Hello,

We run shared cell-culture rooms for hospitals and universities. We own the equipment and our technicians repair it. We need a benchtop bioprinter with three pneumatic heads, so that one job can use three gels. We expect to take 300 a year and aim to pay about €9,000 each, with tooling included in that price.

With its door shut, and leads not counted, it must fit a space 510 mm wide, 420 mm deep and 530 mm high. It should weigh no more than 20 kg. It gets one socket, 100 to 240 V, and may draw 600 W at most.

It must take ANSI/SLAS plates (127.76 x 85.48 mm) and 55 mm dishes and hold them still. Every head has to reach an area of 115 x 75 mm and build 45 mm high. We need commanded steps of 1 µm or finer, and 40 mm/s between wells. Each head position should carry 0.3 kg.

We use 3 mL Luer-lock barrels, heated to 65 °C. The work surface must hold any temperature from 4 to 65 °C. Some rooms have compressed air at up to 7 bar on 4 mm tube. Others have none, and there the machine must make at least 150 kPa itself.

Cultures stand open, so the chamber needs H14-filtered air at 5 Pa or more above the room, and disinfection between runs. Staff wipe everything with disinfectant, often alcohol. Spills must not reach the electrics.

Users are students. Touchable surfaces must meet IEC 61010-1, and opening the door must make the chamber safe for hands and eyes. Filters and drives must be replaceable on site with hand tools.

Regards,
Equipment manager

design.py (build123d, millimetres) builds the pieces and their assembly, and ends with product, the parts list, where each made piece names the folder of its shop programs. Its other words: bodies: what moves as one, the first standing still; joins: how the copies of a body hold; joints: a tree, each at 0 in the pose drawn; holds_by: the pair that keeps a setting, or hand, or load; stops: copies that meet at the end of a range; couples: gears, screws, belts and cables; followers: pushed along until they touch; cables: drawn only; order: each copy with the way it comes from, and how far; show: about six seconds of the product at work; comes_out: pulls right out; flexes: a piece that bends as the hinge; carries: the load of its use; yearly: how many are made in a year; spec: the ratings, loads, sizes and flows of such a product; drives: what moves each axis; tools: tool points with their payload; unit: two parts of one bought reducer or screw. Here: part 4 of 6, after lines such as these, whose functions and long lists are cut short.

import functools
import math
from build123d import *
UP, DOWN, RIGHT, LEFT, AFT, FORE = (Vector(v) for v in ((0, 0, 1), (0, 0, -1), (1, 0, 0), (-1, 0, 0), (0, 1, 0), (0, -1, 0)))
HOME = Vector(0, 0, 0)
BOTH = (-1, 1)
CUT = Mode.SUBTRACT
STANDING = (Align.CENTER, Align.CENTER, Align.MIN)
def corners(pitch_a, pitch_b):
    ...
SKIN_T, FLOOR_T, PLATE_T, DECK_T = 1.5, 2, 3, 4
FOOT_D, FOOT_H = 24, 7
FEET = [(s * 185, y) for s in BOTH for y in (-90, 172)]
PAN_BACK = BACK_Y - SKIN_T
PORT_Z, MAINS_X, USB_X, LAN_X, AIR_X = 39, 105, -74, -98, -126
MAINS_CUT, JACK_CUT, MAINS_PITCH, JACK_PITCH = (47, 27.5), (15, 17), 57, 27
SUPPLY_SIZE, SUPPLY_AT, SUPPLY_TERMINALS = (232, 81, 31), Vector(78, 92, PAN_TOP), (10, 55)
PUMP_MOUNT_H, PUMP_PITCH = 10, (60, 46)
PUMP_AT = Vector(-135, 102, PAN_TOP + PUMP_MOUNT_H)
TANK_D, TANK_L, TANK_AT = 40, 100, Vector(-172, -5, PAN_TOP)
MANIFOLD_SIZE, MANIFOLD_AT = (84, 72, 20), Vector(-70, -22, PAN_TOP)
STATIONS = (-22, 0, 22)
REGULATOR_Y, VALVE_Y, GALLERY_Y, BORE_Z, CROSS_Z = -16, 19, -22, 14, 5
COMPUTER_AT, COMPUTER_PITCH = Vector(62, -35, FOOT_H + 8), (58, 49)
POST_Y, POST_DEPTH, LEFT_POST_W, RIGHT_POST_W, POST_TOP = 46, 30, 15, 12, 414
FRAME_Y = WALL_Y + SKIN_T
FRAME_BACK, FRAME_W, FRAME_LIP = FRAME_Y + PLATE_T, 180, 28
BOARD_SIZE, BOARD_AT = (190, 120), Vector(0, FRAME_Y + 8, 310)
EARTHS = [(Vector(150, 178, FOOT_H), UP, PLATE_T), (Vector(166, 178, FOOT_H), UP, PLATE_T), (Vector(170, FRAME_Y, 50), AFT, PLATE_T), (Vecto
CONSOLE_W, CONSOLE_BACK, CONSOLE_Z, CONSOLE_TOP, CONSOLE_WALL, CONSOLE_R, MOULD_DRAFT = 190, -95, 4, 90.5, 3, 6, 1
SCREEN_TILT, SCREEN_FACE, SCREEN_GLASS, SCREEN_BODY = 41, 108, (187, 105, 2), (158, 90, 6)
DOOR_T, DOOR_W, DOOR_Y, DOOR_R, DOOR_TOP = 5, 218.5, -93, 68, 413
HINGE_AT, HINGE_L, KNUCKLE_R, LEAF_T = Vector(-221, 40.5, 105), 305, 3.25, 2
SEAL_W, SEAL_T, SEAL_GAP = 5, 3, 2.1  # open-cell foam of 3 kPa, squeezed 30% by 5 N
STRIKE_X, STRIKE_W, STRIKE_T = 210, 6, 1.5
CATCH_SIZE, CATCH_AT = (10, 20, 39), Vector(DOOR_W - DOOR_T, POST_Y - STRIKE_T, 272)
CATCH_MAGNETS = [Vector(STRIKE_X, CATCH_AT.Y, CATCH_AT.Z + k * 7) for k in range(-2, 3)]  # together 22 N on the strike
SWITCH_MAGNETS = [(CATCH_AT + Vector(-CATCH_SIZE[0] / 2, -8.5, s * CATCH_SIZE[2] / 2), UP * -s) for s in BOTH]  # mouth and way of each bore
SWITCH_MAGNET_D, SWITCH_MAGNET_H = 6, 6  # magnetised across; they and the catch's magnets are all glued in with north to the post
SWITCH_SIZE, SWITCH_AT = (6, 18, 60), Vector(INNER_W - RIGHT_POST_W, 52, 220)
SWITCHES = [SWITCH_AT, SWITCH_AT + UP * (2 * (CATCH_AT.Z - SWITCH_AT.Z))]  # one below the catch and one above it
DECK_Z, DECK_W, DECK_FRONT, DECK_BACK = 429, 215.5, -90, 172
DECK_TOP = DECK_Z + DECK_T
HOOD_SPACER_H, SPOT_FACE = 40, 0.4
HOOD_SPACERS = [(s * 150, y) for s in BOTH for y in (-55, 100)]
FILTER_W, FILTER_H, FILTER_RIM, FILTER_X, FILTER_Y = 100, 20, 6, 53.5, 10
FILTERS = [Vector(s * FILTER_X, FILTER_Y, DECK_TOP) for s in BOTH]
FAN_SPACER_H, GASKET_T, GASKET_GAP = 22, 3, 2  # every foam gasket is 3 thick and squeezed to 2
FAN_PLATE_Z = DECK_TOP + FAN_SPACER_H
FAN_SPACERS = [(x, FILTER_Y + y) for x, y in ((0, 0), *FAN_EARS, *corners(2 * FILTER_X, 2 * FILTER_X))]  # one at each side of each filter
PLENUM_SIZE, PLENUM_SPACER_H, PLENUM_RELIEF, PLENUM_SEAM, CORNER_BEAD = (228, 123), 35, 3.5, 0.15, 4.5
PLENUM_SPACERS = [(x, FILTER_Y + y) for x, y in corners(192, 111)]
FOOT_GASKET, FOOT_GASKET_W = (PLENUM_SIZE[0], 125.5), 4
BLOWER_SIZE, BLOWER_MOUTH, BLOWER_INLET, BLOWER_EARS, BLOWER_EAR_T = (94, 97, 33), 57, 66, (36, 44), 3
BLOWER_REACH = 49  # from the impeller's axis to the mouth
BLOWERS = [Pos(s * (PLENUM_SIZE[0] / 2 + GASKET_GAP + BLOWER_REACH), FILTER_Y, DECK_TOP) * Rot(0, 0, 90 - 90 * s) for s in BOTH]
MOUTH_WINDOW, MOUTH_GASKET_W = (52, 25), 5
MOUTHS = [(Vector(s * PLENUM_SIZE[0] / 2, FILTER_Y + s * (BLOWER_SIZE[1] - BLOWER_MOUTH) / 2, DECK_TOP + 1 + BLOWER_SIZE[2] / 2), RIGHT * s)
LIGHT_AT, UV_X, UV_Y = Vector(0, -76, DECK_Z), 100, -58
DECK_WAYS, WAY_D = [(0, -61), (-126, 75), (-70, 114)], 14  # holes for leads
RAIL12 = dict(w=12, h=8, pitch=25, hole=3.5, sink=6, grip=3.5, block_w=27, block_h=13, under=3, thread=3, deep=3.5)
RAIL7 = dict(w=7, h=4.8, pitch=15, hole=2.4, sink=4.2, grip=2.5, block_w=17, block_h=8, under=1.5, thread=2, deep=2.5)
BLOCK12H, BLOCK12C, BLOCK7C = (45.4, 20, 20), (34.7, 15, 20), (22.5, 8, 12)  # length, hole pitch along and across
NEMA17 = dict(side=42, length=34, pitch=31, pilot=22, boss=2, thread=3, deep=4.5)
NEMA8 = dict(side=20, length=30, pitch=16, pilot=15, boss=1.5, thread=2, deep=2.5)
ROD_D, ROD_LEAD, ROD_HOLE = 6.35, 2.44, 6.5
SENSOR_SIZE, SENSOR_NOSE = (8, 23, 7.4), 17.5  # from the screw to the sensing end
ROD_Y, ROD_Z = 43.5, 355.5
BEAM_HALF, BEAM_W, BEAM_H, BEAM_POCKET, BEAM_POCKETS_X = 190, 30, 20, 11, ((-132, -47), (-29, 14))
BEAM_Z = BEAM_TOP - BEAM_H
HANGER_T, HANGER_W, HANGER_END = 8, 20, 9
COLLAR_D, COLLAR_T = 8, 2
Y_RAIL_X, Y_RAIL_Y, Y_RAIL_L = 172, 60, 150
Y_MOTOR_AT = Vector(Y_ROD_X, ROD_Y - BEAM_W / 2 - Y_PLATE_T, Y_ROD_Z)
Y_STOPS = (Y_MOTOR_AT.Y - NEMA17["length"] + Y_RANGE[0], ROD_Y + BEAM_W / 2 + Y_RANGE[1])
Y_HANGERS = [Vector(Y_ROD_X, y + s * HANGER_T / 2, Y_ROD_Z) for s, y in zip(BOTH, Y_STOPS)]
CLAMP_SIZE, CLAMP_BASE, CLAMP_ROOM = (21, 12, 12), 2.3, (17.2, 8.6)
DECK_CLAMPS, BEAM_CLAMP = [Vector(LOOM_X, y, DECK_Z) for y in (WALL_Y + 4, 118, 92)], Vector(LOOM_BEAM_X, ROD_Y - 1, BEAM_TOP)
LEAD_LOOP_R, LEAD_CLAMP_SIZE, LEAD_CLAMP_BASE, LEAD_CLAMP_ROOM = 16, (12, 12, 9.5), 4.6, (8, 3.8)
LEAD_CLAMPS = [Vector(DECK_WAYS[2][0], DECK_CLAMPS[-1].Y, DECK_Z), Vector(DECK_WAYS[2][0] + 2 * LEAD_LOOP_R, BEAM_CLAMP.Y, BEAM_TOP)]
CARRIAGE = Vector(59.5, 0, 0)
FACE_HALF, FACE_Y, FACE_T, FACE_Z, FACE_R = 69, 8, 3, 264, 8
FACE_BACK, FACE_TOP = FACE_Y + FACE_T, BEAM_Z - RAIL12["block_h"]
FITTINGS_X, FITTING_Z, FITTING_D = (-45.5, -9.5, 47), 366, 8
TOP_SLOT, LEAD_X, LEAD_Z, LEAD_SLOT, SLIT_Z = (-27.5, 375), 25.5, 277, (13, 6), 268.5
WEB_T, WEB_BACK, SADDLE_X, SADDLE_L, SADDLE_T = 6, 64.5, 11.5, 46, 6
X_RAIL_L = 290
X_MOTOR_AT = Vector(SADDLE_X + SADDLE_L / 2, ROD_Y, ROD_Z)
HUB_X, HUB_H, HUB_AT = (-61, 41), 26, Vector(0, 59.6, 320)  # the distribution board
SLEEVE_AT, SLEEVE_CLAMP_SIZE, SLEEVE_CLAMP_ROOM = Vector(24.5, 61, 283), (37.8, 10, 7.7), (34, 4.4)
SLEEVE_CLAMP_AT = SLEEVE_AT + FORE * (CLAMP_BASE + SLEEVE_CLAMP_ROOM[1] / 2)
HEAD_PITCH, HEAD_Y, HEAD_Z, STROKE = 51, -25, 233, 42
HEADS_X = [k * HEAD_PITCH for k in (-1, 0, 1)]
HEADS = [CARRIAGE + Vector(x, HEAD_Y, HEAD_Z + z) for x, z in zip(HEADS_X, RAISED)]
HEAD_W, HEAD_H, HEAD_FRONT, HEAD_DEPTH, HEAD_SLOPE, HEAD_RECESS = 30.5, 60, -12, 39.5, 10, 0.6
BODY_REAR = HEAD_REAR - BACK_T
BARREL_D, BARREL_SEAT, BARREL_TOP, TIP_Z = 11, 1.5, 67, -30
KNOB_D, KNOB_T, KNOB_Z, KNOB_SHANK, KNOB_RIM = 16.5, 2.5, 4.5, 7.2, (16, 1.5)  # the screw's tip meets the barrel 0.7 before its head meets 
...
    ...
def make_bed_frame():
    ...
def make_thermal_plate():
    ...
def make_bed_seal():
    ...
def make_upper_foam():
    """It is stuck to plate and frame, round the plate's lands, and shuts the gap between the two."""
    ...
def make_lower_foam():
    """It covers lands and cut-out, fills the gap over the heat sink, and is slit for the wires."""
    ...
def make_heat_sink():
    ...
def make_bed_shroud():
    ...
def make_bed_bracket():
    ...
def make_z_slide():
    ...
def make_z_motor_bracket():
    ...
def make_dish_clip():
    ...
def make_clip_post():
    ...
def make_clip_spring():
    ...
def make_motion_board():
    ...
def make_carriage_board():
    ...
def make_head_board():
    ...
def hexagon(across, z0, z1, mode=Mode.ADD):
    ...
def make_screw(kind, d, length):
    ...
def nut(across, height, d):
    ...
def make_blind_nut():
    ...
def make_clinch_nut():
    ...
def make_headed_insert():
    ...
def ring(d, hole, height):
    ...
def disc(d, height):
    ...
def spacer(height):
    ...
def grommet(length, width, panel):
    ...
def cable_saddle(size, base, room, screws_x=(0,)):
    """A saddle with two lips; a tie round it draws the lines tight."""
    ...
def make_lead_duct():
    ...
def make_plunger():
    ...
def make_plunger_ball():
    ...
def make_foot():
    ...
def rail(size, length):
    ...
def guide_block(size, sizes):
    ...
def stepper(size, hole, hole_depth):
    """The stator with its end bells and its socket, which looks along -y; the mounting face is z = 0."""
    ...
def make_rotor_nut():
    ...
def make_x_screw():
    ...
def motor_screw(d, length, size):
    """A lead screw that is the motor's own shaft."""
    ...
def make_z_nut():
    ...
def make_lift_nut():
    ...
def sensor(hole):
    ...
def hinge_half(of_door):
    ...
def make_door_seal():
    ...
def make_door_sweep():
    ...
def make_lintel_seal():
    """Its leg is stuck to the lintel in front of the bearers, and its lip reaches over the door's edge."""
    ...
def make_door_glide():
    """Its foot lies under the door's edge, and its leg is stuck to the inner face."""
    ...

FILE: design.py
def make_door_switch():
    thick, depth, height = SWITCH_SIZE
    with BuildPart() as part:
        block(-thick, 0, -depth / 2, depth / 2, -height / 2, height / 2)
        fillet(part.edges().filter_by(Axis.X), 2)
        for seat in SWITCH_SCREWS.seats:
            peg(seat - SWITCH_AT, LEFT, 5.8, thick, CUT)
        clear(SWITCH_SCREWS, SWITCH_AT)
    return part.part


# ---------------------------------------------------------------- Bought: air


def make_pump():
    with BuildPart() as part:
        Box(PUMP_PITCH[0] + 12, PUMP_PITCH[1] + 10, 2.5, align=STANDING)
        peg((-40, 0, 19), RIGHT, 36, 55)
        block(12, 42, -18, 18, 0, 48)
        for y in (-8, 8):
            peg((27, y, 48), UP, 4, 6)
        clear(PUMP_SCREWS, PUMP_AT)
    return part.part


def make_pump_mount():
    return turned([(0, -6), (1.5, -6), (1.5, 0), (5, 0), (5, PUMP_MOUNT_H), (1.5, PUMP_MOUNT_H), (1.5, PUMP_MOUNT_H - 4.5), (0, PUMP_MOUNT_H - 4.5)])


def make_accumulator():
    axis = TANK_D / 2 + 6
    with BuildPart() as part:
        peg((0, -TANK_L / 2, axis), AFT, TANK_D, TANK_L)
        fillet(part.edges().filter_by(GeomType.CIRCLE), 10)
        peg((0, -TANK_L / 2 - 8, axis), AFT, 9, TANK_L + 16)
        for seat in TANK_SCREWS.seats:
            peg((0, seat.Y - TANK_AT.Y, 0), UP, 14, 9)
            peg((0, seat.Y - TANK_AT.Y, 0), UP, 4, 6.5, CUT)
    return part.part


def station_unit(y, width, length, height):
    a, b = STATION_EARS[y]
    with BuildPart() as part:
        Box(2 * a + 5, 2 * b + 5, 4, align=STANDING)
        Box(width, length, height, align=STANDING)
        for s in BOTH:
            peg((s * a, s * b, 0), UP, 2.7, 4, CUT)
    return part.part


def make_push_in():
    with BuildPart() as part:
        add(turned([(1.25, -4), (2.5, -4), (2.5, 0), (3.9, 0), (3.9, 11), (3.3, 11), (3.3, 13), (2, 13), (2, 5), (1.25, 5)]))
        hexagon(8, 0, 4)
        peg(HOME, UP, 2.5, 4, CUT)
    return part.part


def make_blanking_plug():
    with BuildPart() as part:
        add(turned([(0, -4), (2.5, -4), (2.5, 0), (3.5, 0), (3.5, 3), (0, 3)]))
        hexagon(2.5, 1, 3, CUT)
    return part.part


def make_bulkhead():
    r = FITTING_D / 2
    with BuildPart() as part:
        hexagon(11, -6, -FACE_T)
        add(turned([(0, -16), (3.3, -16), (3.3, -14), (r, -14), (r, 3.8), (3.4, 3.8), (3.4, 5.3), (0, 5.3)]))
        add(turned([(0, -16), (2, -16), (2, -8), (1.25, -8), (1.25, -2), (2, -2), (2, 5.3), (0, 5.3)]), mode=CUT)
    return part.part


def make_air_tube(k):
    """From the bulkhead over head k to the adapter that hangs loose."""
    port = CARRIAGE + Vector(FITTINGS_X[k], FACE_Y, FITTING_Z)
    adapter = Plane(LOOSE_ADAPTERS[k - 1])
    out, into = TUBE_BOWS[k - 1]
    mouth, barb, neck = FORE * 5.5, adapter.from_local_coords(UP * (BARB_H + 0.5)) - port, adapter.from_local_coords(UP * (BARB_H - 4)) - port
    with BuildPart() as part:
        with BuildLine():
            Line(AFT * 2, mouth)
            Bezier(mouth, mouth + FORE * (barb - mouth).length * out, barb + adapter.z_dir * (barb - mouth).length * into, barb)
            Line(barb, neck)
        with BuildSketch(front(2)):
            Circle(2)
            Circle(1.25, mode=CUT)
        sweep()
    return part.part


def make_air_adapter():
    """Its hooks twist under the flange of a 3 mL barrel, whose top is z = 0."""
    with BuildPart() as part:
        with BuildSketch(Plane.XZ):
            right = [(17, 6.5, 1), (17, -5.5, 2), (7.5, -5.5, 1), (7.5, -1.5), (10.5, -1.5), (10.5, -2.8), (13.4, -2.8), (13.4, 0)]
            add(rounded([(4, 9.5), *right, *[(-p[0], *p[1:]) for p in right[::-1]], (-4, 9.5)]))
        extrude(amount=7, both=True)
        with BuildSketch(plan(-6)):
            add(rounded([(17, -4.5, 1.5), (17, 4.5, 1.5), (0, 7, 20), (-17, 4.5, 1.5), (-17, -4.5, 1.5), (0, -7, 20)]))
        extrude(amount=16, mode=Mode.INTERSECT)
        add(turned([(0, -5), (4.1, -5), (4.1, -4), (4.75, -3.5), (4.75, -2), (4.1, -1.5), (4.1, 0), (2.6, 8), (2.6, 12), (2.2, 12.5), (2.2, BARB_H - 4), (1.25, BARB_H - 4), (1.25, BARB_H), (0, BARB_H)]))
        peg(DOWN * 5, UP, 1.4, BARB_H + 5, CUT)
    return part.part


def make_cartridge():
    r = BARREL_D / 2
    with BuildPart() as part:
        with BuildSketch(plan(BARREL_TOP)):
            SlotOverall(25.6, 12.5)
        extrude(amount=-1.5)
        add(turned([(0, -7), (2, -7), (2, 0), (3.4, 0), (3.4, -5), (4.6, -5), (4.6, BARREL_SEAT), (r, BARREL_SEAT), (r, BARREL_TOP), (0, BARREL_TOP)]))  # Luer lock, ISO 80369-7
        add(turned([(0, -7), (0.8, -7), (0.8, 2), (4.75, 4), (4.75, BARREL_TOP), (0, BARREL_TOP)]), mode=CUT)
    return part.part


def make_nozzle():
    return turned([(2, 0), (3.3, 0), (3.3, -7), (2.7, -8), (0.45, TIP_Z), (0.2, TIP_Z), (2, -8)])


def fan(sizes):
    width, thick, pitch, hole = sizes
    with BuildPart() as part:
        with BuildSketch():
            RectangleRounded(width, width, (width - pitch) / 2)
            Circle(0.47 * width, mode=CUT)
            with GridLocations(pitch, pitch, 2, 2):
                Circle(hole / 2, mode=CUT)
        extrude(amount=thick)
        with BuildSketch():
            for turn in (0, 90):
                Rectangle(0.96 * width, 0.06 * width, rotation=turn)
        extrude(amount=1.2)
        peg(HOME, UP, 0.42 * width, thick - 1)
        with Locations(UP * 0.53 * thick):
            with PolarLocations(0.31 * width, 7):
                Box(0.25 * width, 0.15 * width, 0.8, rotation=(35, 0, 0))
    return part.part


def make_filter():
    with BuildPart() as part:
        Box(FILTER_W, FILTER_W, FILTER_H, align=STANDING)
        for z in (0, FILTER_H):
            with Locations(UP * z):
                Box(FILTER_W - 2 * FILTER_RIM, FILTER_W - 2 * FILTER_RIM, 3, mode=CUT)
    return part.part


def gasket(length, width, rim):
    with BuildPart() as part:
        Box(length, width, GASKET_T, align=STANDING)
        Box(length - 2 * rim, width - 2 * rim, GASKET_T, align=STANDING, mode=CUT)
    return part.part


def make_blower():
    """It stands on its two ears, draws from above, and blows along -x."""
    (length, width, height), wall = BLOWER_SIZE, 1.5
    with BuildPart() as part:
        with BuildSketch():
            for s in BOTH:
                ear = Vector(BLOWER_EARS) * s
                SlotCenterPoint(ear * 0.9, ear, 10)
        extrude(amount=BLOWER_EAR_T)
        for inset, mode in ((0, Mode.ADD), (wall, CUT)):
            with BuildSketch(plan(1 + inset)):
                SlotOverall(width - 2 * inset, 2 * (length - BLOWER_REACH - inset), rotation=90)
                span(-BLOWER_REACH, 0, width / 2 - BLOWER_MOUTH + inset, width / 2 - inset)
            extrude(amount=height - 2 * inset, mode=mode)
        peg(UP * (1 + height), DOWN, BLOWER_INLET, wall, CUT)
        peg(UP * 2, UP, 34, 22)
        with Locations(UP * 2):
            with PolarLocations(BLOWER_INLET / 2 + 2, 24):
                Box(8, 0.8, height - 5, align=STANDING, rotation=(0, 0, 30))
        for s in BOTH:
            peg((s * BLOWER_EARS[0], s * BLOWER_EARS[1], 0), UP, CLEARANCE[3], BLOWER_EAR_T, CUT)
    return part.part


# ---------------------------------------------------------------- Bought: electrics


def make_supply():
    length, depth, height = SUPPLY_SIZE
    with BuildPart() as part:
        Box(length, depth, height, align=STANDING)
        for x in SUPPLY_TERMINALS:
            block(x - 14, x + 14, depth / 2 - 14, depth / 2, height, height + 9)
        for seat in SUPPLY_SCREWS.seats:
            peg(seat + UP * PLATE_T - SUPPLY_AT, UP, 3, 4.5, CUT)
    return part.part


def panel_socket(flange, cutout, holes, depth, mouths):
    with BuildPart() as part:
        with BuildSketch():
            RectangleRounded(*flange, 3)
            with Locations(*holes):
                Circle(1.7, mode=CUT)
        extrude(amount=2)
        Box(cutout[0] - 0.4, cutout[1] - 0.4, depth, align=(Align.CENTER, Align.CENTER, Align.MAX))
        for x, w, h, deep in mouths:
            block(x - w / 2, x + w / 2, -h / 2, h / 2, 2 - deep, 2, CUT)
    return part.part


def make_mains_inlet():
    return panel_socket((66, 32), MAINS_CUT, [(s * MAINS_PITCH / 2, 0) for s in BOTH], 22, [(-12, 17, 24, 15), (2.5, 7, 22, 1), (15, 12, 19, 1.5)])  # IEC 60320 C14, fuse drawer, rocker


def jack(mouth):
    return panel_socket((19, 35), JACK_CUT, [(0, s * JACK_PITCH / 2) for s in BOTH], 22, [(0, *mouth)])


def make_computer():
    with BuildPart() as part:
        with BuildSketch():
            span(-32.5, 52.5, -28, 28, 3)
            with GridLocations(*COMPUTER_PITCH, 2, 2):
                Circle(1.35, mode=CUT)
        extrude(amount=1.6)
        for y in (-18, 0, 18):
            block(35, 54, y - 7.5, y + 7.5, 1.6, 16)
        block(-25, 25, 22, 27, 1.6, 10)
        block(-12, 8, -10, 10, 1.6, 9)
        block(-31, -27, -11, 11, 1.6, 7)
    return part.part


def make_screen():
    with BuildPart() as part:
        with BuildSketch():
            RectangleRounded(*SCREEN_GLASS[:2], CONSOLE_R - 1.5)
        extrude(amount=-SCREEN_GLASS[2])
        with BuildSketch():
            Rectangle(*SCREEN_BODY[:2])
        extrude(amount=-SCREEN_GLASS[2] - SCREEN_BODY[2])
    return part.part


def lamp(length, width, height, pitch):
    with BuildPart() as part:
        with BuildSketch():
            RectangleRounded(pitch + 8, width, 2)
            with GridLocations(pitch, 1, 2, 1):
                Circle(1.7, mode=CUT)
        extrude(amount=2)
        Box(length, width, height, align=STANDING)
    return part.part


def module():
    """A flat housing that looks down, with an ear for two screws."""
    ear_l, ear_t = MODULE_EAR
    with BuildPart() as part:
        for rear, height in ((MOUNT_BACK, ear_t), (MOUNT_BACK - ear_l, MODULE_H)):
            with BuildSketch(plan(MOUNT_FOOT, MODULE_AT)):
                add(footprint(MODULE_W / 2, MODULE_FRONT, rear, 5, 0.5))
            extrude(amount=-height)
        peg(DOWN * MODULE_H, UP, LENS_D, 1, CUT)
        clear(MODULE_SCREWS, MODULE_AT)
    return part.part


def tile(a, b, height, r=0):
    with BuildPart() as part:
        with BuildSketch():
            span(-a / 2, a / 2, -b / 2, b / 2, r)
        extrude(amount=height)
    return part.part


# ---------------------------------------------------------------- What the printer works on


def make_dish():
    r = DISH_D / 2
    return turned([(0, 0), (r - 0.4, 0), (r, DISH_H), (r - 0.8, DISH_H), (r - 1.2, 0.8), (0, 0.8)])


def make_gel():
    return turned([(0, 0), (11, 0), (9, 2.8, 3), (0, 2.8)])


# ---------------------------------------------------------------- Places


def facing(origin, way, x_dir=None):
    return Plane(origin, x_dir=x_dir or (RIGHT if abs(way.X) < 0.5 else AFT), z_dir=way).location

def screws(name):
    alike = Screws.seated[name]
    pattern = alike[0][0]
    return [place * make_screw(pattern.kind, pattern.d, pattern.length) for _, _, place in alike]


def at_each(places, piece):
    return [(place if isinstance(place, Location) else Pos(place)) * piece for place in places]


Y_MOTOR = facing(Y_MOTOR_AT, AFT, UP)
X_MOTOR = facing(CARRIAGE + X_MOTOR_AT, RIGHT)
Z_MOTOR = facing(Z_MOTOR_AT, UP, AFT)
LIFT_DRIVES = [facing(CARRIAGE + at, UP, way) for at, way in zip(LIFT_MOTORS, (LEFT, LEFT, FORE))]  # the third motor's socket looks left, away from the loom
PORTS = [facing(CARRIAGE + Vector(x, FACE_Y, FITTING_Z), FORE, UP) for x in FITTINGS_X] + [facing((AIR_X, PAN_BACK, PORT_Z), AFT)]
CLIP_PLACES = [Pos(BED + at + UP * CLIP_POST_H) * Rot(0, 0, turn) for at, turn in zip(CLIPS, CLIP_TURNS)]
PLUNGERS = [facing(head + Vector(0, SLIDE_FACE, z), AFT) for head in HEADS for z in PLUNGERS_Z]

if __name__ == "__main__":
    assembly = Compound(children=[
        Location(PAN_AT) * make_base_pan(),  # Base pan-1
        *at_each([(x, y, FOOT_H) for x, y in FEET], make_foot()),  # Foot
        Location(FRAME_AT) * make_frame(),  # Frame-1
        Location(POST_AT[-1]) * make_left_post(),  # Left post-1
        Location(POST_AT[1]) * make_right_post(),  # Right post-1
        Location(LINER_AT) * make_liner(),  # Liner-1
        Location(STRIP_AT) * make_wall_strip(),  # Wall strip-1
        *at_each(VENTS, make_vent_cover()),  # Vent cover
        Location(FLOOR_AT) * make_floor(),  # Floor-1
        Location(SKIRT_AT[-1]) * make_left_skirt(),  # Left skirt-1
        Location(SKIRT_AT[1]) * make_right_skirt(),  # Right skirt-1
        Location(BACK_AT) * make_back_cover(),  # Back cover-1
        SCREEN_PLANE.location * make_console(),  # Console-1
        SCREEN_PLANE.location * make_screen(),  # Touch screen-1
        *at_each([facing(seat, FORE) for seat in CONSOLE_INSERTS], make_headed_insert()),  # Console insert
        *at_each([facing(seat, FORE) for seat in FLOOR_NUTS], make_clinch_nut()),  # Clinch nut
        Location(FLOOR_AT) * make_wall_sealant(),  # Wall sealant-1
        Location(FLOOR_AT) * make_console_sealant(),  # Console sealant-1
        *at_each([facing((p.X, FRAME_Y, p.Z), AFT) for p in BOARD_SCREWS.seats], ring(4.2, 3, 8)),  # Standoff
        *at_each([(p.X, p.Y, FOOT_H) for p in COMPUTER_SCREWS.seats], ring(4.2, 2.5, 8)),  # Computer standoff
        Location(COMPUTER_AT) * make_computer(),  # Computer-1
        facing(BOARD_AT, AFT, LEFT) * make_motion_board(),  # Motion board-1
        Location(SUPPLY_AT) * make_supply(),  # Power supply-1
        facing((MAINS_X, PAN_BACK, PORT_Z), AFT) * make_mains_inlet(),  # Mains inlet-1
        facing((USB_X, PAN_BACK, PORT_Z), AFT) * jack((12.5, 5.2, 10)),  # USB socket-1
        facing((LAN_X, PAN_BACK, PORT_Z), AFT) * jack((11.8, 10, 13)),  # Network socket-1
        *at_each([facing(stud, way) for stud, way, sheet in EARTHS], disc(4, 12)),  # Earth stud
        *at_each([facing(stud + way * sheet, way) for stud, way, sheet in EARTHS], ring(8, 4.3, 0.8)),  # Earth tag
        *at_each([facing(stud + way * (sheet + 0.8), way) for stud, way, sheet in EARTHS], ring(8, 4.3, 0.5)),  # Toothed washer
        *at_each([facing(stud + way * (sheet + 1.3), way) for stud, way, sheet in EARTHS], nut(7, 3.2, 4)),  # Earth nut
        *at_each(PUMP_MOUNTS, make_pump_mount()),  # Pump mount
        Location(PUMP_AT) * make_pump(),  # Air pump-1
        Location(TANK_AT) * make_accumulator(),  # Accumulator-1
        Location(MANIFOLD_AT) * make_manifold(),  # Manifold-1
        *at_each([MANIFOLD_AT + Vector(x, REGULATOR_Y, MANIFOLD_SIZE[2]) for x in STATIONS], station_unit(REGULATOR_Y, 15, 24, 44)),  # Regulator
        *at_each([MANIFOLD_AT + Vector(x, VALVE_Y, MANIFOLD_SIZE[2]) for x in STATIONS], station_unit(VALVE_Y, 10, 18, 30)),  # Valve
        *at_each([facing(MANIFOLD_AT + mouth, way) for mouth, way in MANIFOLD_PORTS], make_push_in()),  # Push in fitting
        *at_each([facing(MANIFOLD_AT + mouth, way) for mouth, way in MANIFOLD_PLUGS], make_blanking_plug()),  # Blanking plug
        *at_each(PORTS, make_bulkhead()),  # Bulkhead
        *at_each(PORTS, nut(11, 2.5, FITTING_D)),  # Bulkhead nut

        Location(HINGE_AT) * hinge_half(False),  # Post leaf-1
        Location(HINGE_AT) * hinge_half(True),  # Door leaf-1
        Location(DOOR_AT) * make_door(),  # Door-1
        *at_each([facing(p + RIGHT * DOOR_BOLTS.grip, RIGHT) for p in DOOR_BOLTS.seats], make_blind_nut()),  # Blind nut
        Location(DOOR_AT) * make_door_sweep(),  # Door sweep-1
        Location(DOOR_AT) * make_door_glide(),  # Door glide-1
        Location(PULL_AT) * make_door_pull(),  # Door pull-1
        Location(CATCH_AT) * make_catch_block(),  # Catch block-1
        *at_each([facing(p, FORE) for p in CATCH_MAGNETS], disc(4, 3)),  # Catch magnet
        *at_each([facing(mouth, way) for mouth, way in SWITCH_MAGNETS], disc(SWITCH_MAGNET_D, SWITCH_MAGNET_H)),  # Switch magnet
        facing((STRIKE_X, POST_Y, CATCH_AT.Z), FORE) * tile(STRIKE_W, CATCH_SIZE[2], STRIKE_T),  # Strike-1
        Location((DOOR_W - DOOR_T / 2, POST_Y - SEAL_T / 2, HINGE_AT.Z)) * make_door_seal(),  # Door seal-1
        *at_each([Pos(SWITCHES[0]), Pos(SWITCHES[1]) * Rot(180, 0, 0)], make_door_switch()),  # Door switch

        *at_each(BEARER_AT.values(), make_roof_bearer()),  # Roof bearer
        Location(LINTEL_AT) * make_lintel(),  # Lintel-1
        Location(DOOR_AT) * make_lintel_seal(),  # Lintel seal-1
        Location(DECK_AT) * make_roof_deck(),  # Roof deck-1
        *at_each([(x, y, DECK_Z) for x, y in DECK_WAYS], grommet(WAY_D, WAY_D, DECK_T)),  # Deck grommet
        *at_each([*[facing(at, DOWN) for at in DECK_CLAMPS], BEAM_CLAMP], cable_saddle(CLAMP_SIZE, CLAMP_BASE, CLAMP_ROOM)),  # Loom clamp
        *at_each([facing(at, way) for at, way in zip(LEAD_CLAMPS, (DOWN, UP))], cable_saddle(LEAD_CLAMP_SIZE, LEAD_CLAMP_BASE, LEAD_CLAMP_ROOM)),  # Lead clamp
        *at_each(FILTERS, gasket(FILTER_W, FILTER_W, FILTER_RIM)),  # Filter gasket
        *at_each([(p.X, p.Y, FAN_PLATE_Z - FILTER_H) for p in FILTERS], make_filter()),  # HEPA filter
        *at_each([(x, y, DECK_TOP) for x, y in FAN_SPACERS], spacer(FAN_SPACER_H)),  # Fan spacer
        Location(FAN_PLATE_AT) * make_fan_plate(),  # Fan plate-1
        *at_each([(x, y, DECK_TOP) for x, y in PLENUM_SPACERS], spacer(PLENUM_SPACER_H)),  # Plenum spacer
        Location(PLENUM_AT) * make_plenum(),  # Plenum-1
        *at_each([Pos(PLENUM_AT + Vector(x, y)) * Rot(0, 0, turn) for (x, y), turn in zip(corners(*PLENUM_SIZE), (180, 90, 270, 0))], make_corner_sealant()),  # Corner sealant
        Location((0, FILTER_Y, DECK_TOP)) * gasket(*FOOT_GASKET, FOOT_GASKET_W),  # Plenum gasket-1
        *at_each([facing(mouth, way) for mouth, way in MOUTHS], gasket(*[size + 2 * MOUTH_GASKET_W for size in MOUTH_WINDOW], MOUTH_GASKET_W)),  # Mouth gasket
        *at_each(BLOWERS, make_blower()),  # Chamber fan
        *at_each([at * Pos(0, 0, 1 + BLOWER_SIZE[2]) for at in BLOWERS], disc(BLOWER_INLET + 10, HOOD_SPACER_H - 1 - BLOWER_SIZE[2])),  # Prefilter
        *at_each([(x, y, DECK_TOP) for x, y in HOOD_SPACERS], spacer(HOOD_SPACER_H)),  # Hood spacer
        Location(HOOD_AT) * make_hood(),  # Hood-1
        facing(LIGHT_AT, DOWN) * lamp(280, 12, 7, 290),  # Light bar-1
        *at_each([facing(p, DOWN) for p in UV_LAMPS], lamp(22, 16, 8, 30)),  # UV lamp
        *at_each([facing(Y_SENSOR_AT, DOWN, FORE), facing(Z_SENSOR_AT, AFT, UP), facing(X_SENSOR_AT, FORE, LEFT)], sensor(2.8)),  # Home sensor
        facing(Z_SENSOR_AT, FORE) * ring(8, 2.7, SENSOR_SHIM),  # Sensor spacer-1

        *at_each([facing((s * Y_RAIL_X, Y_RAIL_Y, DECK_Z), DOWN, AFT) for s in BOTH], rail(RAIL12, Y_RAIL_L)),  # Y rail
        *at_each([facing((s * Y_RAIL_X, ROD_Y, DECK_Z), DOWN, AFT) for s in BOTH], guide_block(RAIL12, BLOCK12C)),  # Y block
        *at_each(Y_HANGERS, make_y_hanger()),  # Y hanger
        facing(Y_HANGERS[0] + FORE * HANGER_T / 2, AFT) * disc(ROD_D, Y_STOPS[1] - Y_STOPS[0] + 2 * HANGER_T),  # Y screw-1
        Y_MOTOR * stepper(NEMA17, 14, 40),  # Y motor-1
        Y_MOTOR * make_rotor_nut(),  # Y rotor-1
        Location(Y_MOTOR_AT) * make_y_motor_plate(),  # Y motor plate-1
        Location(BEAM_AT) * make_beam(),  # Beam-1
        *at_each([Pos(at) * Rot(0, 0, turn) for at, turn in zip(X_HANGERS, (180, 0))], make_x_hanger()),  # X hanger
        facing((0, ROD_Y, ROD_Z), RIGHT) * make_x_screw(),  # X screw-1
        *at_each([facing((s * BEAM_HALF, ROD_Y, ROD_Z), LEFT * s) for s in BOTH], ring(COLLAR_D, ROD_D + 0.05, COLLAR_T)),  # Rod collar
        facing((SADDLE_X, ROD_Y, BEAM_Z), DOWN) * rail(RAIL12, X_RAIL_L),  # X rail-1

        facing(CARRIAGE + Vector(SADDLE_X, ROD_Y, BEAM_Z), DOWN) * guide_block(RAIL12, BLOCK12H),  # X block-1
        Location(CARRIAGE + SADDLE_AT) * make_saddle(),  # Saddle-1
        Location(CARRIAGE + X_FLAG_AT) * make_x_flag(),  # X flag-1
        Location(CARRIAGE + WEB_AT[-1]) * make_left_web(),  # Left web-1
        Location(CARRIAGE + WEB_AT[1]) * make_motor_web(),  # Motor web-1
        X_MOTOR * stepper(NEMA17, 14, 40),  # X motor-1
        X_MOTOR * make_rotor_nut(),  # X rotor-1
        Location(CARRIAGE + FACE_AT) * make_carriage_face(),  # Carriage face-1
        *at_each([facing(CARRIAGE + Vector(s * LEAD_X, FACE_BACK, LEAD_Z), FORE) for s in BOTH], grommet(*LEAD_SLOT, FACE_T)),  # Face grommet

        Location(CARRIAGE + SHELF_AT) * make_motor_shelf(),  # Motor shelf-1
        Location(CARRIAGE + COVER_AT) * make_carriage_cover(),  # Carriage cover-1
        facing(CARRIAGE + SLEEVE_CLAMP_AT, AFT, UP) * cable_saddle(SLEEVE_CLAMP_SIZE, CLAMP_BASE, SLEEVE_CLAMP_ROOM, [p.Z - SLEEVE_AT.Z for p in SLEEVE_SCREWS.seats]),  # Sleeve clamp-1
        facing(CARRIAGE + HUB_AT, FORE) * make_carriage_board(),  # Carriage board-1
        *at_each([facing(CARRIAGE + Vector(x + LIFT_RAIL_X, FACE_BACK, LIFT_RAIL_Z), AFT, UP) for x in HEADS_X], rail(RAIL7, LIFT_RAIL_L)),  # Lift rail
        *at_each([facing(CARRIAGE + p, AFT, LEFT) for p in LIFT_SENSORS], sensor(2.5)),  # Lift sensor
        *at_each(LIFT_DRIVES, stepper(NEMA8, LIFT_SCREW_D + 0.06, 26)),  # Lift motor
        *at_each(LIFT_DRIVES, motor_screw(LIFT_SCREW_D, LIFT_SCREW_L, NEMA8)),  # Lift screw
        Location(CARRIAGE + Vector(FITTINGS_X[1], FACE_Y, FITTING_Z)) * make_air_tube(1),  # Middle air tube-1
        Location(CARRIAGE + Vector(FITTINGS_X[2], FACE_Y, FITTING_Z)) * make_air_tube(2),  # Right air tube-1
        *at_each([HEADS[0] + UP * BARREL_TOP, *LOOSE_ADAPTERS], make_air_adapter()),  # Air adapter

        *at_each([facing(h + Vector(LIFT_RAIL_X, FACE_BACK - HEAD_Y, LIFT_BLOCK_Z), AFT, UP) for h in HEADS], guide_block(RAIL7, BLOCK7C)),  # Lift block
        *at_each([h + ARM_AT for h in HEADS], make_lift_arm()),  # Lift arm
        *at_each([h + Vector(*LIFT_SCREW, NECK_Z[1] - TAB_T) for h in HEADS], make_lift_nut()),  # Lift nut
        *at_each([h + MOUNT_AT for h in HEADS], make_head_mount()),  # Head mount
        Location(HEADS[0] + MODULE_AT) * module(),  # Surface probe-1
        Location(HEADS[1] + MODULE_AT) * module(),  # Curing lamp 365-1
        Location(HEADS[2] + MODULE_AT) * module(),  # Curing lamp 405-1
        *at_each([facing(h + Vector(0, SLIDE_FLOOR, CONTACT_Z), AFT) for h in HEADS], tile(*CONTACT_SIZE, 4.6, 1.6)),  # Spring contact
        *at_each([facing(h + Vector(0, SLIDE_FACE, MAGNET_Z), AFT) for h in HEADS], disc(6, 2)),  # Keeper
        *at_each(PLUNGERS, make_plunger()),  # Plunger
        *at_each([at * Pos(0, 0, BALL_D / 2 - BALL_OUT) for at in PLUNGERS], make_plunger_ball()),  # Plunger ball
        *at_each([facing(h + Vector(0, SLIDE_FLOOR, MAGNET_Z), FORE) for h in HEADS], disc(6, 2)),  # Head magnet
        *at_each(HEADS, make_head_body()),  # Head body
        *at_each([h + HEAD_BACK_AT for h in HEADS], make_head_back()),  # Head back
        *at_each([facing(h + Vector(0, BODY_REAR, HEAD_BOARD_Z), FORE) for h in HEADS], make_head_board()),  # Head board
        *at_each([facing(h + Vector(0, BODY_REAR, CONTACT_Z), AFT) for h in HEADS], tile(*CONTACT_SIZE, SLIDE_FLOOR - BODY_REAR, 1.6)),  # Contact pad
        *at_each([facing(h + Vector(0, POCKET_Y, HEAD_BOARD_Z), AFT) for h in HEADS], tile(10, 24, 1.5)),  # Head heater
        *at_each([facing(h + Vector(0, BARREL_D / 2 + 0.15, LED_Z), AFT) for h in HEADS], disc(2, 14.5)),  # Light pipe
        *at_each([facing(h + LOCK_AT, FORE) for h in HEADS], make_lock_screw()),  # Lock screw
        *at_each([facing(h + LOCK_AT + FORE * KNOB_RIM[1], FORE) for h in HEADS], make_lock_knob()),  # Lock knob
        Location(HEADS[0]) * make_cartridge(),  # Cartridge-1
        Location(HEADS[0]) * make_nozzle(),  # Nozzle-1
        Location(HEADS[0] + UP * 4) * disc(9.5, 38),  # Bioink-1
        Location(HEADS[0] + UP * 42) * disc(9.5, 7),  # Piston-1

        *at_each([facing((s * Z_RAIL_X, FRAME_BACK, Z_RAIL_Z), AFT, UP) for s in BOTH], rail(RAIL12, Z_RAIL_L)),  # Z rail
        *at_each([facing((s * Z_RAIL_X, FRAME_BACK, BED.Z + SLIDE_MID), AFT, UP) for s in BOTH], guide_block(RAIL12, BLOCK12H)),  # Z block
        *at_each([facing(p, FORE) for p in Z_RAIL_SCREWS.seats], ring(5.6, 3.1, SPRING_WASHER_T)),  # Spring washer
        Location(Z_MOTOR_AT) * make_z_motor_bracket(),  # Z motor bracket-1
        Z_MOTOR * stepper(NEMA17, Z_SCREW_D + 0.06, 30),  # Z motor-1
        Z_MOTOR * motor_screw(Z_SCREW_D, Z_SCREW_L, NEMA17),  # Z screw-1
        Location(BED + Vector(0, Z_MOTOR_AT.Y, SLIDE_Z[0])) * make_z_nut(),  # Z nut-1
        Location(BED + SLIDE_AT) * make_z_slide(),  # Z slide-1
        Location(BED + BRACKET_AT) * make_bed_bracket(),  # Bed bracket-1
        Location(BED + Z_FLAG_AT) * make_z_flag(),  # Z flag-1
        *at_each([facing(BED + at, way) for at, way in DOWELS], disc(DOWEL_D, DOWEL_L)),  # Dowel pin
        *at_each([BED + at for at in DUCTS], make_lead_duct()),  # Lead duct
        Location(BED) * make_bed_frame(),  # Bed frame-1
        Location(BED + HOT_MARK_AT) * tile(*HOT_MARK_SIZE, 1.5),  # Hot mark-1
        Location(BED + DOWN * RECESS_DEPTH) * make_bed_seal(),  # Bed seal-1
        *at_each([BED + Vector(x, y, PLATE_Z + EAR_T) for x, y in EARS], ring(WASHER_D, 3.2, EAR_GAP)),  # Insulating spacer
        Location(BED + UP * PLATE_Z) * make_thermal_plate(),  # Thermal plate-1
        Location(BED + UP * PLATE_Z) * make_upper_foam(),  # Upper foam-1
        Location(BED + UP * FOAM_Z) * make_lower_foam(),  # Lower foam-1
        *at_each([BED + Vector(s * PELTIER_X, 0, SINK_Z) for s in BOTH], tile(PELTIER_W, PELTIER_W, PELTIER_T)),  # Peltier element
        Location(BED + Vector(*THERMISTOR, PLATE_Z)) * disc(3, 6),  # Bed thermistor-1
        *at_each([facing(BED + at, DOWN, way) for at, way in CUT_OUTS], tile(*CUT_OUT_SIZE, 1)),  # Thermal switch
        Location(BED + UP * SINK_Z) * make_heat_sink(),  # Heat sink-1
        *at_each([BED + p for p in SINK_SCREWS.seats + PLATE_SCREWS.seats], ring(WASHER_D, 3.2, WASHER_T)),  # Insulating washer
        *at_each([facing(BED + Vector(x, y, BED_FAN_Z), LEFT) for x in (-SINK_L / 2, SINK_L / 2 + BED_FAN[1]) for y in BED_FANS_Y], fan(BED_FAN)),  # Bed fan
        Location(BED + Vector(*NOZZLE_SENSOR, -BED_T)) * tile(8.1, 5.1, BED_T - 1, 1.6),  # Nozzle sensor-1
        Location(BED + Vector(*TIP_SENSOR, -BED_T)) * disc(3.1, BED_T - 1),  # Tip sensor-1
        Location(BED) * make_bed_shroud(),  # Bed shroud-1
        *at_each([BED + p for p in CLIPS], make_clip_post()),  # Clip post
        *at_each([BED + p for p in CLIPS], make_clip_spring()),  # Clip spring
        *at_each(CLIP_PLACES, make_dish_clip()),  # Dish clip
        *at_each([BED + p + UP * CLIP_POST_H for p in CLIPS], ring(7, 3.2, 0.5)),  # Clip washer
        Location(BED + DISH_AT) * make_dish(),  # Petri dish-1
        Location(BED + DISH_AT + Vector(-1, -10, 0.8)) * make_gel(),  # Printed gel-1

        *screws("Button screw M2.5x6"),  # Button screw M2.5x6
        *screws("Button screw M2.5x8"),  # Button screw M2.5x8
        *screws("Button screw M3x6"),  # Button screw M3x6
        *screws("Button screw M3x8"),  # Button screw M3x8
        *screws("Button screw M3x10"),  # Button screw M3x10
        *screws("Button screw M3x14"),  # Button screw M3x14
        *screws("Button screw M4x8"),  # Button screw M4x8
        *screws("Cap screw M2x5"),  # Cap screw M2x5
        *screws("Cap screw M2x6"),  # Cap screw M2x6
        *screws("Cap screw M2.5x8"),  # Cap screw M2.5x8
        *screws("Cap screw M2.5x10"),  # Cap screw M2.5x10
        *screws("Cap screw M2.5x12"),  # Cap screw M2.5x12
        *screws("Cap screw M2.5x16"),  # Cap screw M2.5x16
        *screws("Cap screw M3x8"),  # Cap screw M3x8
        *screws("Cap screw M3x10"),  # Cap screw M3x10
        *screws("Cap screw M3x12"),  # Cap screw M3x12
        *screws("Cap screw M3x14"),  # Cap screw M3x14
        *screws("Cap screw M3x20"),  # Cap screw M3x20
        *screws("Cap screw M4x12"),  # Cap screw M4x12
        *screws("Cap screw M4x30"),  # Cap screw M4x30
        *screws("Flat screw M2x5"),  # Flat screw M2x5
        *screws("Flat screw M2.5x6"),  # Flat screw M2.5x6
        *screws("Flat screw M2.5x8"),  # Flat screw M2.5x8
        *screws("Flat screw M3x8"),  # Flat screw M3x8
        *screws("Flat screw M3x10"),  # Flat screw M3x10
        *screws("Flat screw M3x12"),  # Flat screw M3x12
        *screws("Set screw M4x5"),  # Set screw M4x5
    ])


# ---------------------------------------------------------------- Pieces

WHITE, SOFT_WHITE, STEEL, BLACK = "#f3f3f6 paint", "#f3f3f6 plastic", "stainless steel", "black plastic"
SHEET, BAR = "aluminium 5052-H32", "aluminium 6061-T6"


def made(material, finish, *names):
    return {name: {"folder": name.lower().replace(" ", "_"), "material": material, "finish": finish} for name in names}


def bought(what, finish, grams, **more):
    return {"bought": what, "finish": finish, "grams": grams, **more}


def thread(d, start, way, length, male=False):
    return {"male": male, "d": d, "pitch": PITCH[d], "from": tuple(Vector(start)), "to": tuple(Vector(start) + way * length)}


def block_threads(size, sizes):
    return [thread(size["thread"], (x, y, size["block_h"]), DOWN, size["deep"]) for x, y in corners(*sizes[1:])]


def motor_threads(size):
    return [thread(size["thread"], (x, y, 0), DOWN, size["deep"]) for x, y in corners(size["pitch"], size["pitch"])]


def spacer_threads(height):
    return [thread(3, HOME, DOWN, DECK_T, male=True), thread(3, UP * height, DOWN, 7)]


X_DRIVE = "NEMA 17 non-captive stepper motor 24 V 1.2 A 0.28 Nm with lead screw 6.35 x 2.44, 396 long"
Y_DRIVE = "NEMA 17 non-captive stepper motor 24 V 1.2 A 0.28 Nm with lead screw 6.35 x 2.44, 190 long"
Z_DRIVE = "NEMA 17 stepper motor 24 V 1.2 A 0.28 Nm with lead screw Tr8 x 2 and flanged nut"
LIFT_DRIVE = "NEMA 8 stepper motor 24 V 0.5 A 0.018 Nm with lead screw 3.5 x 2 and knurled nut"
X_GUIDE, Y_GUIDE, Z_GUIDE, LIFT_GUIDE = (f"linear guide {size}, rail {length}" for size, length in (("MGN12H", X_RAIL_L), ("MGN12C", Y_RAIL_L), ("MGN12H", Z_RAIL_L), ("MGN7C", LIFT_RAIL_L)))
HINGE = "continuous cranked hinge, aluminium, white, 305 long"
PLUNGER = "spring plunger 4 x 5, smooth, with acetal ball 3, stroke 0.8, 6 to 12 N"

PIECES = {
    **made(SHEET, WHITE, "Base pan", "Frame", "Liner", "Floor", "Left skirt", "Right skirt", "Back cover", "Wall strip", "Roof deck", "Lintel", "Carriage cover"),
    **made(SHEET, "aluminium", "Fan plate", "Plenum", "Motor shelf", "Y motor plate", "Bed bracket", "Z motor bracket"),
    **made(BAR, WHITE, "Left post", "Right post", "Roof bearer", "Vent cover", "Beam", "X hanger", "Y hanger", "Carriage face", "Head body"),
    **made(BAR, "aluminium", "Manifold", "Saddle", "Left web", "Motor web", "Lift arm", "Head mount", "Z slide", "Bed frame", "Thermal plate"),
    **made("acetal (POM)", "#1c1a20 plastic", "Lock knob"),
    **made("aluminium 6063-T6", "aluminium", "Heat sink"),
    **made("ABS", SOFT_WHITE, "Hood", "Console", "Catch block"),
    **made("ABS", "#dedbd2 plastic", "Bed shroud"),
    **made("PC", "clear", "Door", "Door pull"),
    **made("PC", SOFT_WHITE, "Head back"),
    **made("foam", "#2c2c30 rubber", "Upper foam", "Lower foam"),  # closed-cell EPDM, self-adhesive
    **made("steel DC01", "zinc steel", "X flag", "Z flag"),
    **made("stainless spring steel 301", STEEL, "Dish clip"),
    **made("stainless steel 303", STEEL, "Clip post", "Lock screw"),
    **made("stainless steel 304", STEEL, "Clip spring"),
    **made("FR4", "green", "Motion board", "Head board"),
    **made("FR4", "black", "Carriage board"),
    **{name: {"bought": f"{STANDARDS[alike[0][0].kind]} {name.split()[-1]}", "finish": STEEL} for name, alike in Screws.seated.items()},
    "Foot": {"bought": f"FOOT {FOOT_D}x{FOOT_H}"},
    "Standoff": {"bought": "STANDOFF M3x8"},
    "Computer standoff": {"bought": "STANDOFF M2.5x8"},
    "Clinch nut": {"bought": "CLINCH M3"},
    "Earth stud": {"bought": "STUD M4x12"},
    "Earth nut": {"bought": "ISO4032 M4"},
    "Clip washer": {"bought": "ISO7089 M3", "finish": STEEL},
    "Catch magnet": {"bought": "MAGNET 4x3"},
    "Switch magnet": bought("neodymium magnet 6 x 6, N42, diametrically magnetised", "chrome", 1.3),
    "Head magnet": {"bought": "MAGNET 6x2"},
    "Dowel pin": {"bought": f"ISO2338 {DOWEL_D}x{DOWEL_L}"},
    "Console insert": bought("headed press-in insert M3 for plastics, knurled, 3 long", "brass", 0.35, threads=[thread(3, DOWN * CONSOLE_WALL, UP, CONSOLE_WALL + 0.8)]),
    "Rod collar": bought("spacer ring 8 x 6.4 x 2", "#6c6a70 steel", 0.3, material="stainless steel 304"),
    "Plunger": bought(PLUNGER, STEEL, 0.3),
    "Plunger ball": bought(PLUNGER, SOFT_WHITE, 0.02),
    "Loom clamp": bought("screw-mount cable saddle 17 x 8.6, with tie", SOFT_WHITE, 1.2, material="PA6"),
    "Lead clamp": bought("screw-mount cable saddle 8 x 3.8, with tie", SOFT_WHITE, 0.9, material="PA6"),
    "Sleeve clamp": bought("screw-mount flat cable saddle 34 x 4.4, with tie", SOFT_WHITE, 1.4, material="PA6"),
    "Lead duct": bought("self-adhesive flat cable duct 14 x 3.6, 30 long", SOFT_WHITE, 0.7, material="PVC"),
    "Wall sealant": bought("polyurethane sealant, white, along the walls", "#f3f3f6 rubber", 2, material="rubber"),
    "Console sealant": bought("polyurethane sealant, white, behind the console", "#f3f3f6 rubber", 1.5, material="rubber"),
    "Corner sealant": bought("polyurethane sealant, white, in a corner of the plenum", "#f3f3f6 rubber", 0.4, material="rubber"),
    "Lintel seal": bought("self-adhesive lip seal 6 high, 490 long", "#d9d9df rubber", 5, material="rubber EPDM"),
    "Bed seal": bought("self-adhesive closed-cell silicone sponge strip 3 x 3 with skin, 440 long, ends bonded", "#e6dfc8 rubber", 1.3, material="foam"),
    "Door sweep": bought("self-adhesive sweep 4 high, 600 long", "#d9d9df rubber", 2, material="rubber EPDM"),
    "Door glide": bought("self-adhesive angle glide 20 x 6 x 10, foot 4", SOFT_WHITE, 0.6, material="PA6"),
    "Earth tag": bought("ring terminal M4, tinned copper", "tin", 0.25),
    "Toothed washer": bought("toothed lock washer M4", STEEL, 0.14),
    "Spring washer": bought("spring lock washer DIN 7980 M3", STEEL, 0.1),
    "Insulating washer": bought("phenolic washer 7 x 3.2 x 1", "brown plastic", 0.05, material="bakelite"),

    "Insulating spacer": bought("phenolic washer 7 x 3.2 x 2", "brown plastic", 0.1, material="bakelite"),
    "Sensor spacer": bought("spacer ring 8 x 2.7 x 2", STEEL, 0.7, material="stainless steel 304"),
    "Strike": bought("self-adhesive steel strike plate 39 x 6 x 1.5", WHITE, 2.8, material="mild steel S235"),
    "Deck grommet": bought("grommet for a 14 mm hole in 4 mm sheet", "black rubber", 0.5, material="rubber EPDM"),
    "Face grommet": bought("oval grommet 13 x 6 for 3 mm sheet", "#f3f3f6 rubber", 0.2, material="silicone"),
    "Blind nut": bought("self-clinching blind nut M3", STEEL, 0.6, threads=[thread(3, DOWN * 1.4, UP, 5.4)]),
    "Keeper": bought("steel keeper disc 6 x 2, nickel-plated", "nickel", 0.44, material="mild steel S235"),
    "Fan spacer": bought("hexagon spacer M3 x 22, male-female", "brass", 4.6, threads=spacer_threads(FAN_SPACER_H)),
    "Plenum spacer": bought("hexagon spacer M3 x 35, male-female", "brass", 7, threads=spacer_threads(PLENUM_SPACER_H)),
    "Hood spacer": bought("hexagon spacer M3 x 40, male-female", "brass", 8, threads=spacer_threads(HOOD_SPACER_H)),
    "Post leaf": bought(HINGE, WHITE, 55),
    "Door leaf": bought(HINGE, WHITE, 50),
    "Door seal": bought("self-adhesive open-cell polyurethane foam strip 5 x 3, 3 kPa at 30%", "#55525c rubber", 0.3, material="foam"),
    "Door switch": bought("reed door switch 24 V 0.5 A, end-sensing, 10 to 15 ampere-turns", SOFT_WHITE, 9),
    "Touch screen": bought("7 inch capacitive touch display 5 V 2.5 W with cover glass 187 x 105", "#14161c plastic", 230),
    "Computer": bought("single-board computer 5 V 7 W with USB and Ethernet", "#1d6b3a plastic", 48),
    "Power supply": bought("enclosed fanless power supply 100-240 V in, 24 V 500 W out, with covered terminals", "aluminium", 900, threads=[thread(3, p + UP * PLATE_T - SUPPLY_AT, UP, 4.5) for p in SUPPLY_SCREWS.seats]),
    "Mains inlet": bought("IEC C14 inlet 250 V 10 A with two-pole switch and fuse T8A", BLACK, 40),
    "USB socket": bought("panel socket USB A", BLACK, 12),
    "Network socket": bought("panel socket RJ45", BLACK, 14),
    "Pump mount": bought("anti-vibration mount 10 x 10, M3 male-female", "black rubber", 3, threads=[thread(3, HOME, DOWN, 6, male=True), thread(3, UP * PUMP_MOUNT_H, DOWN, 4.5)]),
    "Air pump": bought("oil-free diaphragm air pump 24 V 18 W, with pressure switch at 200 kPa", "#3a3d42 plastic", 380),
    "Accumulator": bought("air reservoir 0.1 L, 10 bar, with check valve and 4 mm push-in ports", "aluminium", 150, threads=[thread(4, (0, p.Y - TANK_AT.Y, 0), UP, 6.5) for p in TANK_SCREWS.seats]),
    "Regulator": bought("electronic pressure regulator 24 V 2 W, 0-700 kPa for a set-point of 0-3.3 V, manifold mount with seals", "#c9cbd0 plastic", 70),
    "Valve": bought("3/2 solenoid valve 24 V 1 W, venting, manifold mount with seals", BLACK, 22),
    "Push in fitting": bought("push-in fitting M5 with sealing ring, for 4 mm tube", "nickel", 4, threads=[thread(5, HOME, DOWN, 4, male=True)]),
    "Blanking plug": bought("blanking plug M5 with sealing ring", "nickel", 1.5, threads=[thread(5, HOME, DOWN, 4, male=True)]),
    "Bulkhead": bought("push-in bulkhead union M8 x 0.75 for 4 mm tube, self-sealing", SOFT_WHITE, 7, threads=[thread(FITTING_D, UP * 3.8, DOWN, 6.8, male=True)]),
    "Bulkhead nut": bought("panel nut M8 x 0.75, 11 across flats", "#6c6a70 steel", 1.2, threads=[thread(FITTING_D, HOME, UP, 2.5)]),
    "Middle air tube": bought("polyurethane tube 4 x 2.5, short", "#dfe3f2 plastic", 0.6, material="TPU", tube=4),
    "Right air tube": bought("polyurethane tube 4 x 2.5, long", "#dfe3f2 plastic", 1, material="TPU", tube=4),
    "Air adapter": bought("air adapter for 3 mL syringe barrels, with O-ring", "#1d44b0 plastic", 4, material="acetal (POM)"),
    "Cartridge": bought("syringe barrel 3 mL, Luer lock", "clear", 3, material="PP"),
    "Nozzle": bought("conical dispensing tip 22 G, Luer lock", "#3f6fe0 plastic", 0.3, material="HDPE"),
    "Piston": bought("piston for 3 mL syringe barrels", SOFT_WHITE, 0.4, material="HDPE"),
    "Bioink": bought("alginate bioink, 2.7 mL", "#3d7f8c plastic", 2.7, prop=True),
    "Petri dish": bought("Petri dish 55 mm", "clear", 3, material="PS", prop=True),
    "Printed gel": bought("alginate bioink, as laid", "#a9d4ee plastic", 0.9, prop=True),
    "HEPA filter": bought("HEPA H14 filter cassette 100 x 100 x 20, 250 Pa at 0.45 m/s", SOFT_WHITE, 60),
    "Filter gasket": bought("self-adhesive closed-cell foam gasket 100 x 100 x 3", "#55525c rubber", 1, material="foam"),
    "Plenum gasket": bought("self-adhesive closed-cell foam strip 4 x 3, laid as a frame 228 x 125.5", "#55525c rubber", 1.2, material="foam"),
    "Mouth gasket": bought("self-adhesive closed-cell foam strip 5 x 3, laid as a frame 62 x 35", "#55525c rubber", 0.4, material="foam"),
    "Prefilter": bought("self-adhesive filter pad G3, 76 x 6", "#8d8f94 plastic", 1, material="foam"),
    "Chamber fan": bought("radial blower fan 97 x 94 x 33, 24 V 18 W, 340 Pa at 4 L/s", BLACK, 170),
    "Bed fan": bought("fan 30 x 10, 24 V 1.2 W, 2.4 L/s, 45 Pa", BLACK, 9),
    "Light bar": bought("LED light bar 24 V 4 W", SOFT_WHITE, 45),
    "UV lamp": bought("UV-C LED module 275 nm, 24 V 2 W", "aluminium", 9),
    "Curing lamp 365": bought("UV LED spot 365 nm in a flat housing 22 x 19 x 7, 24 V 3 W, 30 degree lens", "aluminium", 6),
    "Curing lamp 405": bought("LED spot 405 nm in a flat housing 22 x 19 x 7, 24 V 3 W, 30 degree lens", "aluminium", 6),
    "Surface probe": bought("ultrasonic height probe in a flat housing 22 x 19 x 7, range 3 to 150 mm, 24 V 1 W, 0-10 V and NPN outputs", STEEL, 10),
    "Home sensor": bought("inductive proximity sensor 8 x 23, end-sensing, range 2.5 mm, 24 V NPN", BLACK, 4),
    "Lift sensor": bought("inductive proximity sensor 8 x 23 with M2.5 bush, face-sensing 15 from the bush, range 2.5 mm, 24 V NPN", BLACK, 4, threads=[thread(2.5, HOME, UP, SENSOR_SIZE[2])]),
    "Nozzle sensor": bought("tip height sensor 8 x 5, 24 V NPN", BLACK, 1),
    "Tip sensor": bought("tip height sensor 3 x 7, 24 V NPN", BLACK, 0.5),
    "Hot mark": bought("self-adhesive polyester label 30 x 13 with hot-surface sign, laminated", "#f2c511 plastic", 0.1),
    "Peltier element": bought("Peltier element 40 x 40, 12 V 2 A, 127 couples, 6.3 ohm, 70 K at most, edge-sealed", SOFT_WHITE, 22),
    "Thermal switch": bought("bimetal thermal cut-out, opens at 75 C, 5 A", SOFT_WHITE, 1),
    "Bed thermistor": bought("NTC thermistor probe 100k, 3 x 6", STEEL, 0.2),
    "Head heater": bought("ceramic heater 24 V 6 W with thermistor and thermal fuse", SOFT_WHITE, 1.3),
    "Spring contact": bought("spring contact block, 4 poles, 2 A", BLACK, 0.6),
    "Contact pad": bought("gold-plated target block, 4 poles, 2 A", "brass", 0.3),
    "Light pipe": bought("light pipe 2 x 14.5 with frosted tip", "clear", 0.1, material="PC"),
    "X motor": bought(X_DRIVE, "#2a2b2f paint", 195, threads=motor_threads(NEMA17)),
    "X rotor": bought(X_DRIVE, "brass", 45),
    "X screw": bought(X_DRIVE, STEEL, 80),
    "Y motor": bought(Y_DRIVE, "#2a2b2f paint", 195, threads=motor_threads(NEMA17)),
    "Y rotor": bought(Y_DRIVE, "brass", 45),
    "Y screw": bought(Y_DRIVE, STEEL, 38),
    "Z motor": bought(Z_DRIVE, "#2a2b2f paint", 225, threads=motor_threads(NEMA17)),
    "Z screw": bought(Z_DRIVE, STEEL, 48),
    "Z nut": bought(Z_DRIVE, "brass", 12),
    "Lift motor": bought(LIFT_DRIVE, "#2a2b2f paint", 55, threads=motor_threads(NEMA8)),
    "Lift screw": bought(LIFT_DRIVE, "brass", 6),
    "Lift nut": bought(LIFT_DRIVE, "brass", 1.4),
    "X rail": bought(X_GUIDE, STEEL, 188),
    "X block": bought(X_GUIDE, STEEL, 54, threads=block_threads(RAIL12, BLOCK12H)),
    "Y rail": bought(Y_GUIDE, STEEL, 98),
    "Y block": bought(Y_GUIDE, STEEL, 34, threads=block_threads(RAIL12, BLOCK12C)),
    "Z rail": bought(Z_GUIDE, STEEL, 81),
    "Z block": bought(Z_GUIDE, STEEL, 54, threads=block_threads(RAIL12, BLOCK12H)),
    "Lift rail": bought(LIFT_GUIDE, STEEL, 15),
    "Lift block": bought(LIFT_GUIDE, STEEL, 10, threads=block_threads(RAIL7, BLOCK7C)),
}
PIECES["Head body"]["threads"] = [thread(4, (0, HEAD_FRONT, KNOB_Z), AFT, -HEAD_FRONT - BARREL_D / 2)]
PIECES["Lock screw"]["threads"] = [thread(4, DOWN * KNOB_SHANK, UP, KNOB_SHANK - KNOB_NECK[1] - 0.5, male=True)]
PIECES["Dish clip"]["flexible"] = True
PIECES[STRIP_SCREWS.name]["finish"] = PIECES[VENT_SCREWS.name]["finish"] = WHITE


# ---------------------------------------------------------------- Bodies and joins


def copies(name, *numbers):
    return [f"{name}-{n}" for n in numbers]


def nth(n, *names):
    return [f"{name}-{n}" for name in names]


def plungers(n, name="Plunger"):
    return copies(name, 2 * n - 1, 2 * n)


def screws_of(body):
    return [f"{name}-{k + 1}" for name, alike in Screws.seated.items() for k, seat in enumerate(alike) if seat[1] == body]


THREE, TWO, FOUR, SIX = (1, 2, 3), (1, 2), (1, 2, 3, 4), (1, 2, 3, 4, 5, 6)
ON_EACH_LIFT = ("Lift block", "Lift arm", "Lift nut", "Head mount", "Spring contact", "Keeper", "Head magnet", "Head body", "Head back", "Head board", "Contact pad", "Head heater", "Light pipe")
MODULES = nth(1, "Surface probe", "Curing lamp 365", "Curing lamp 405")
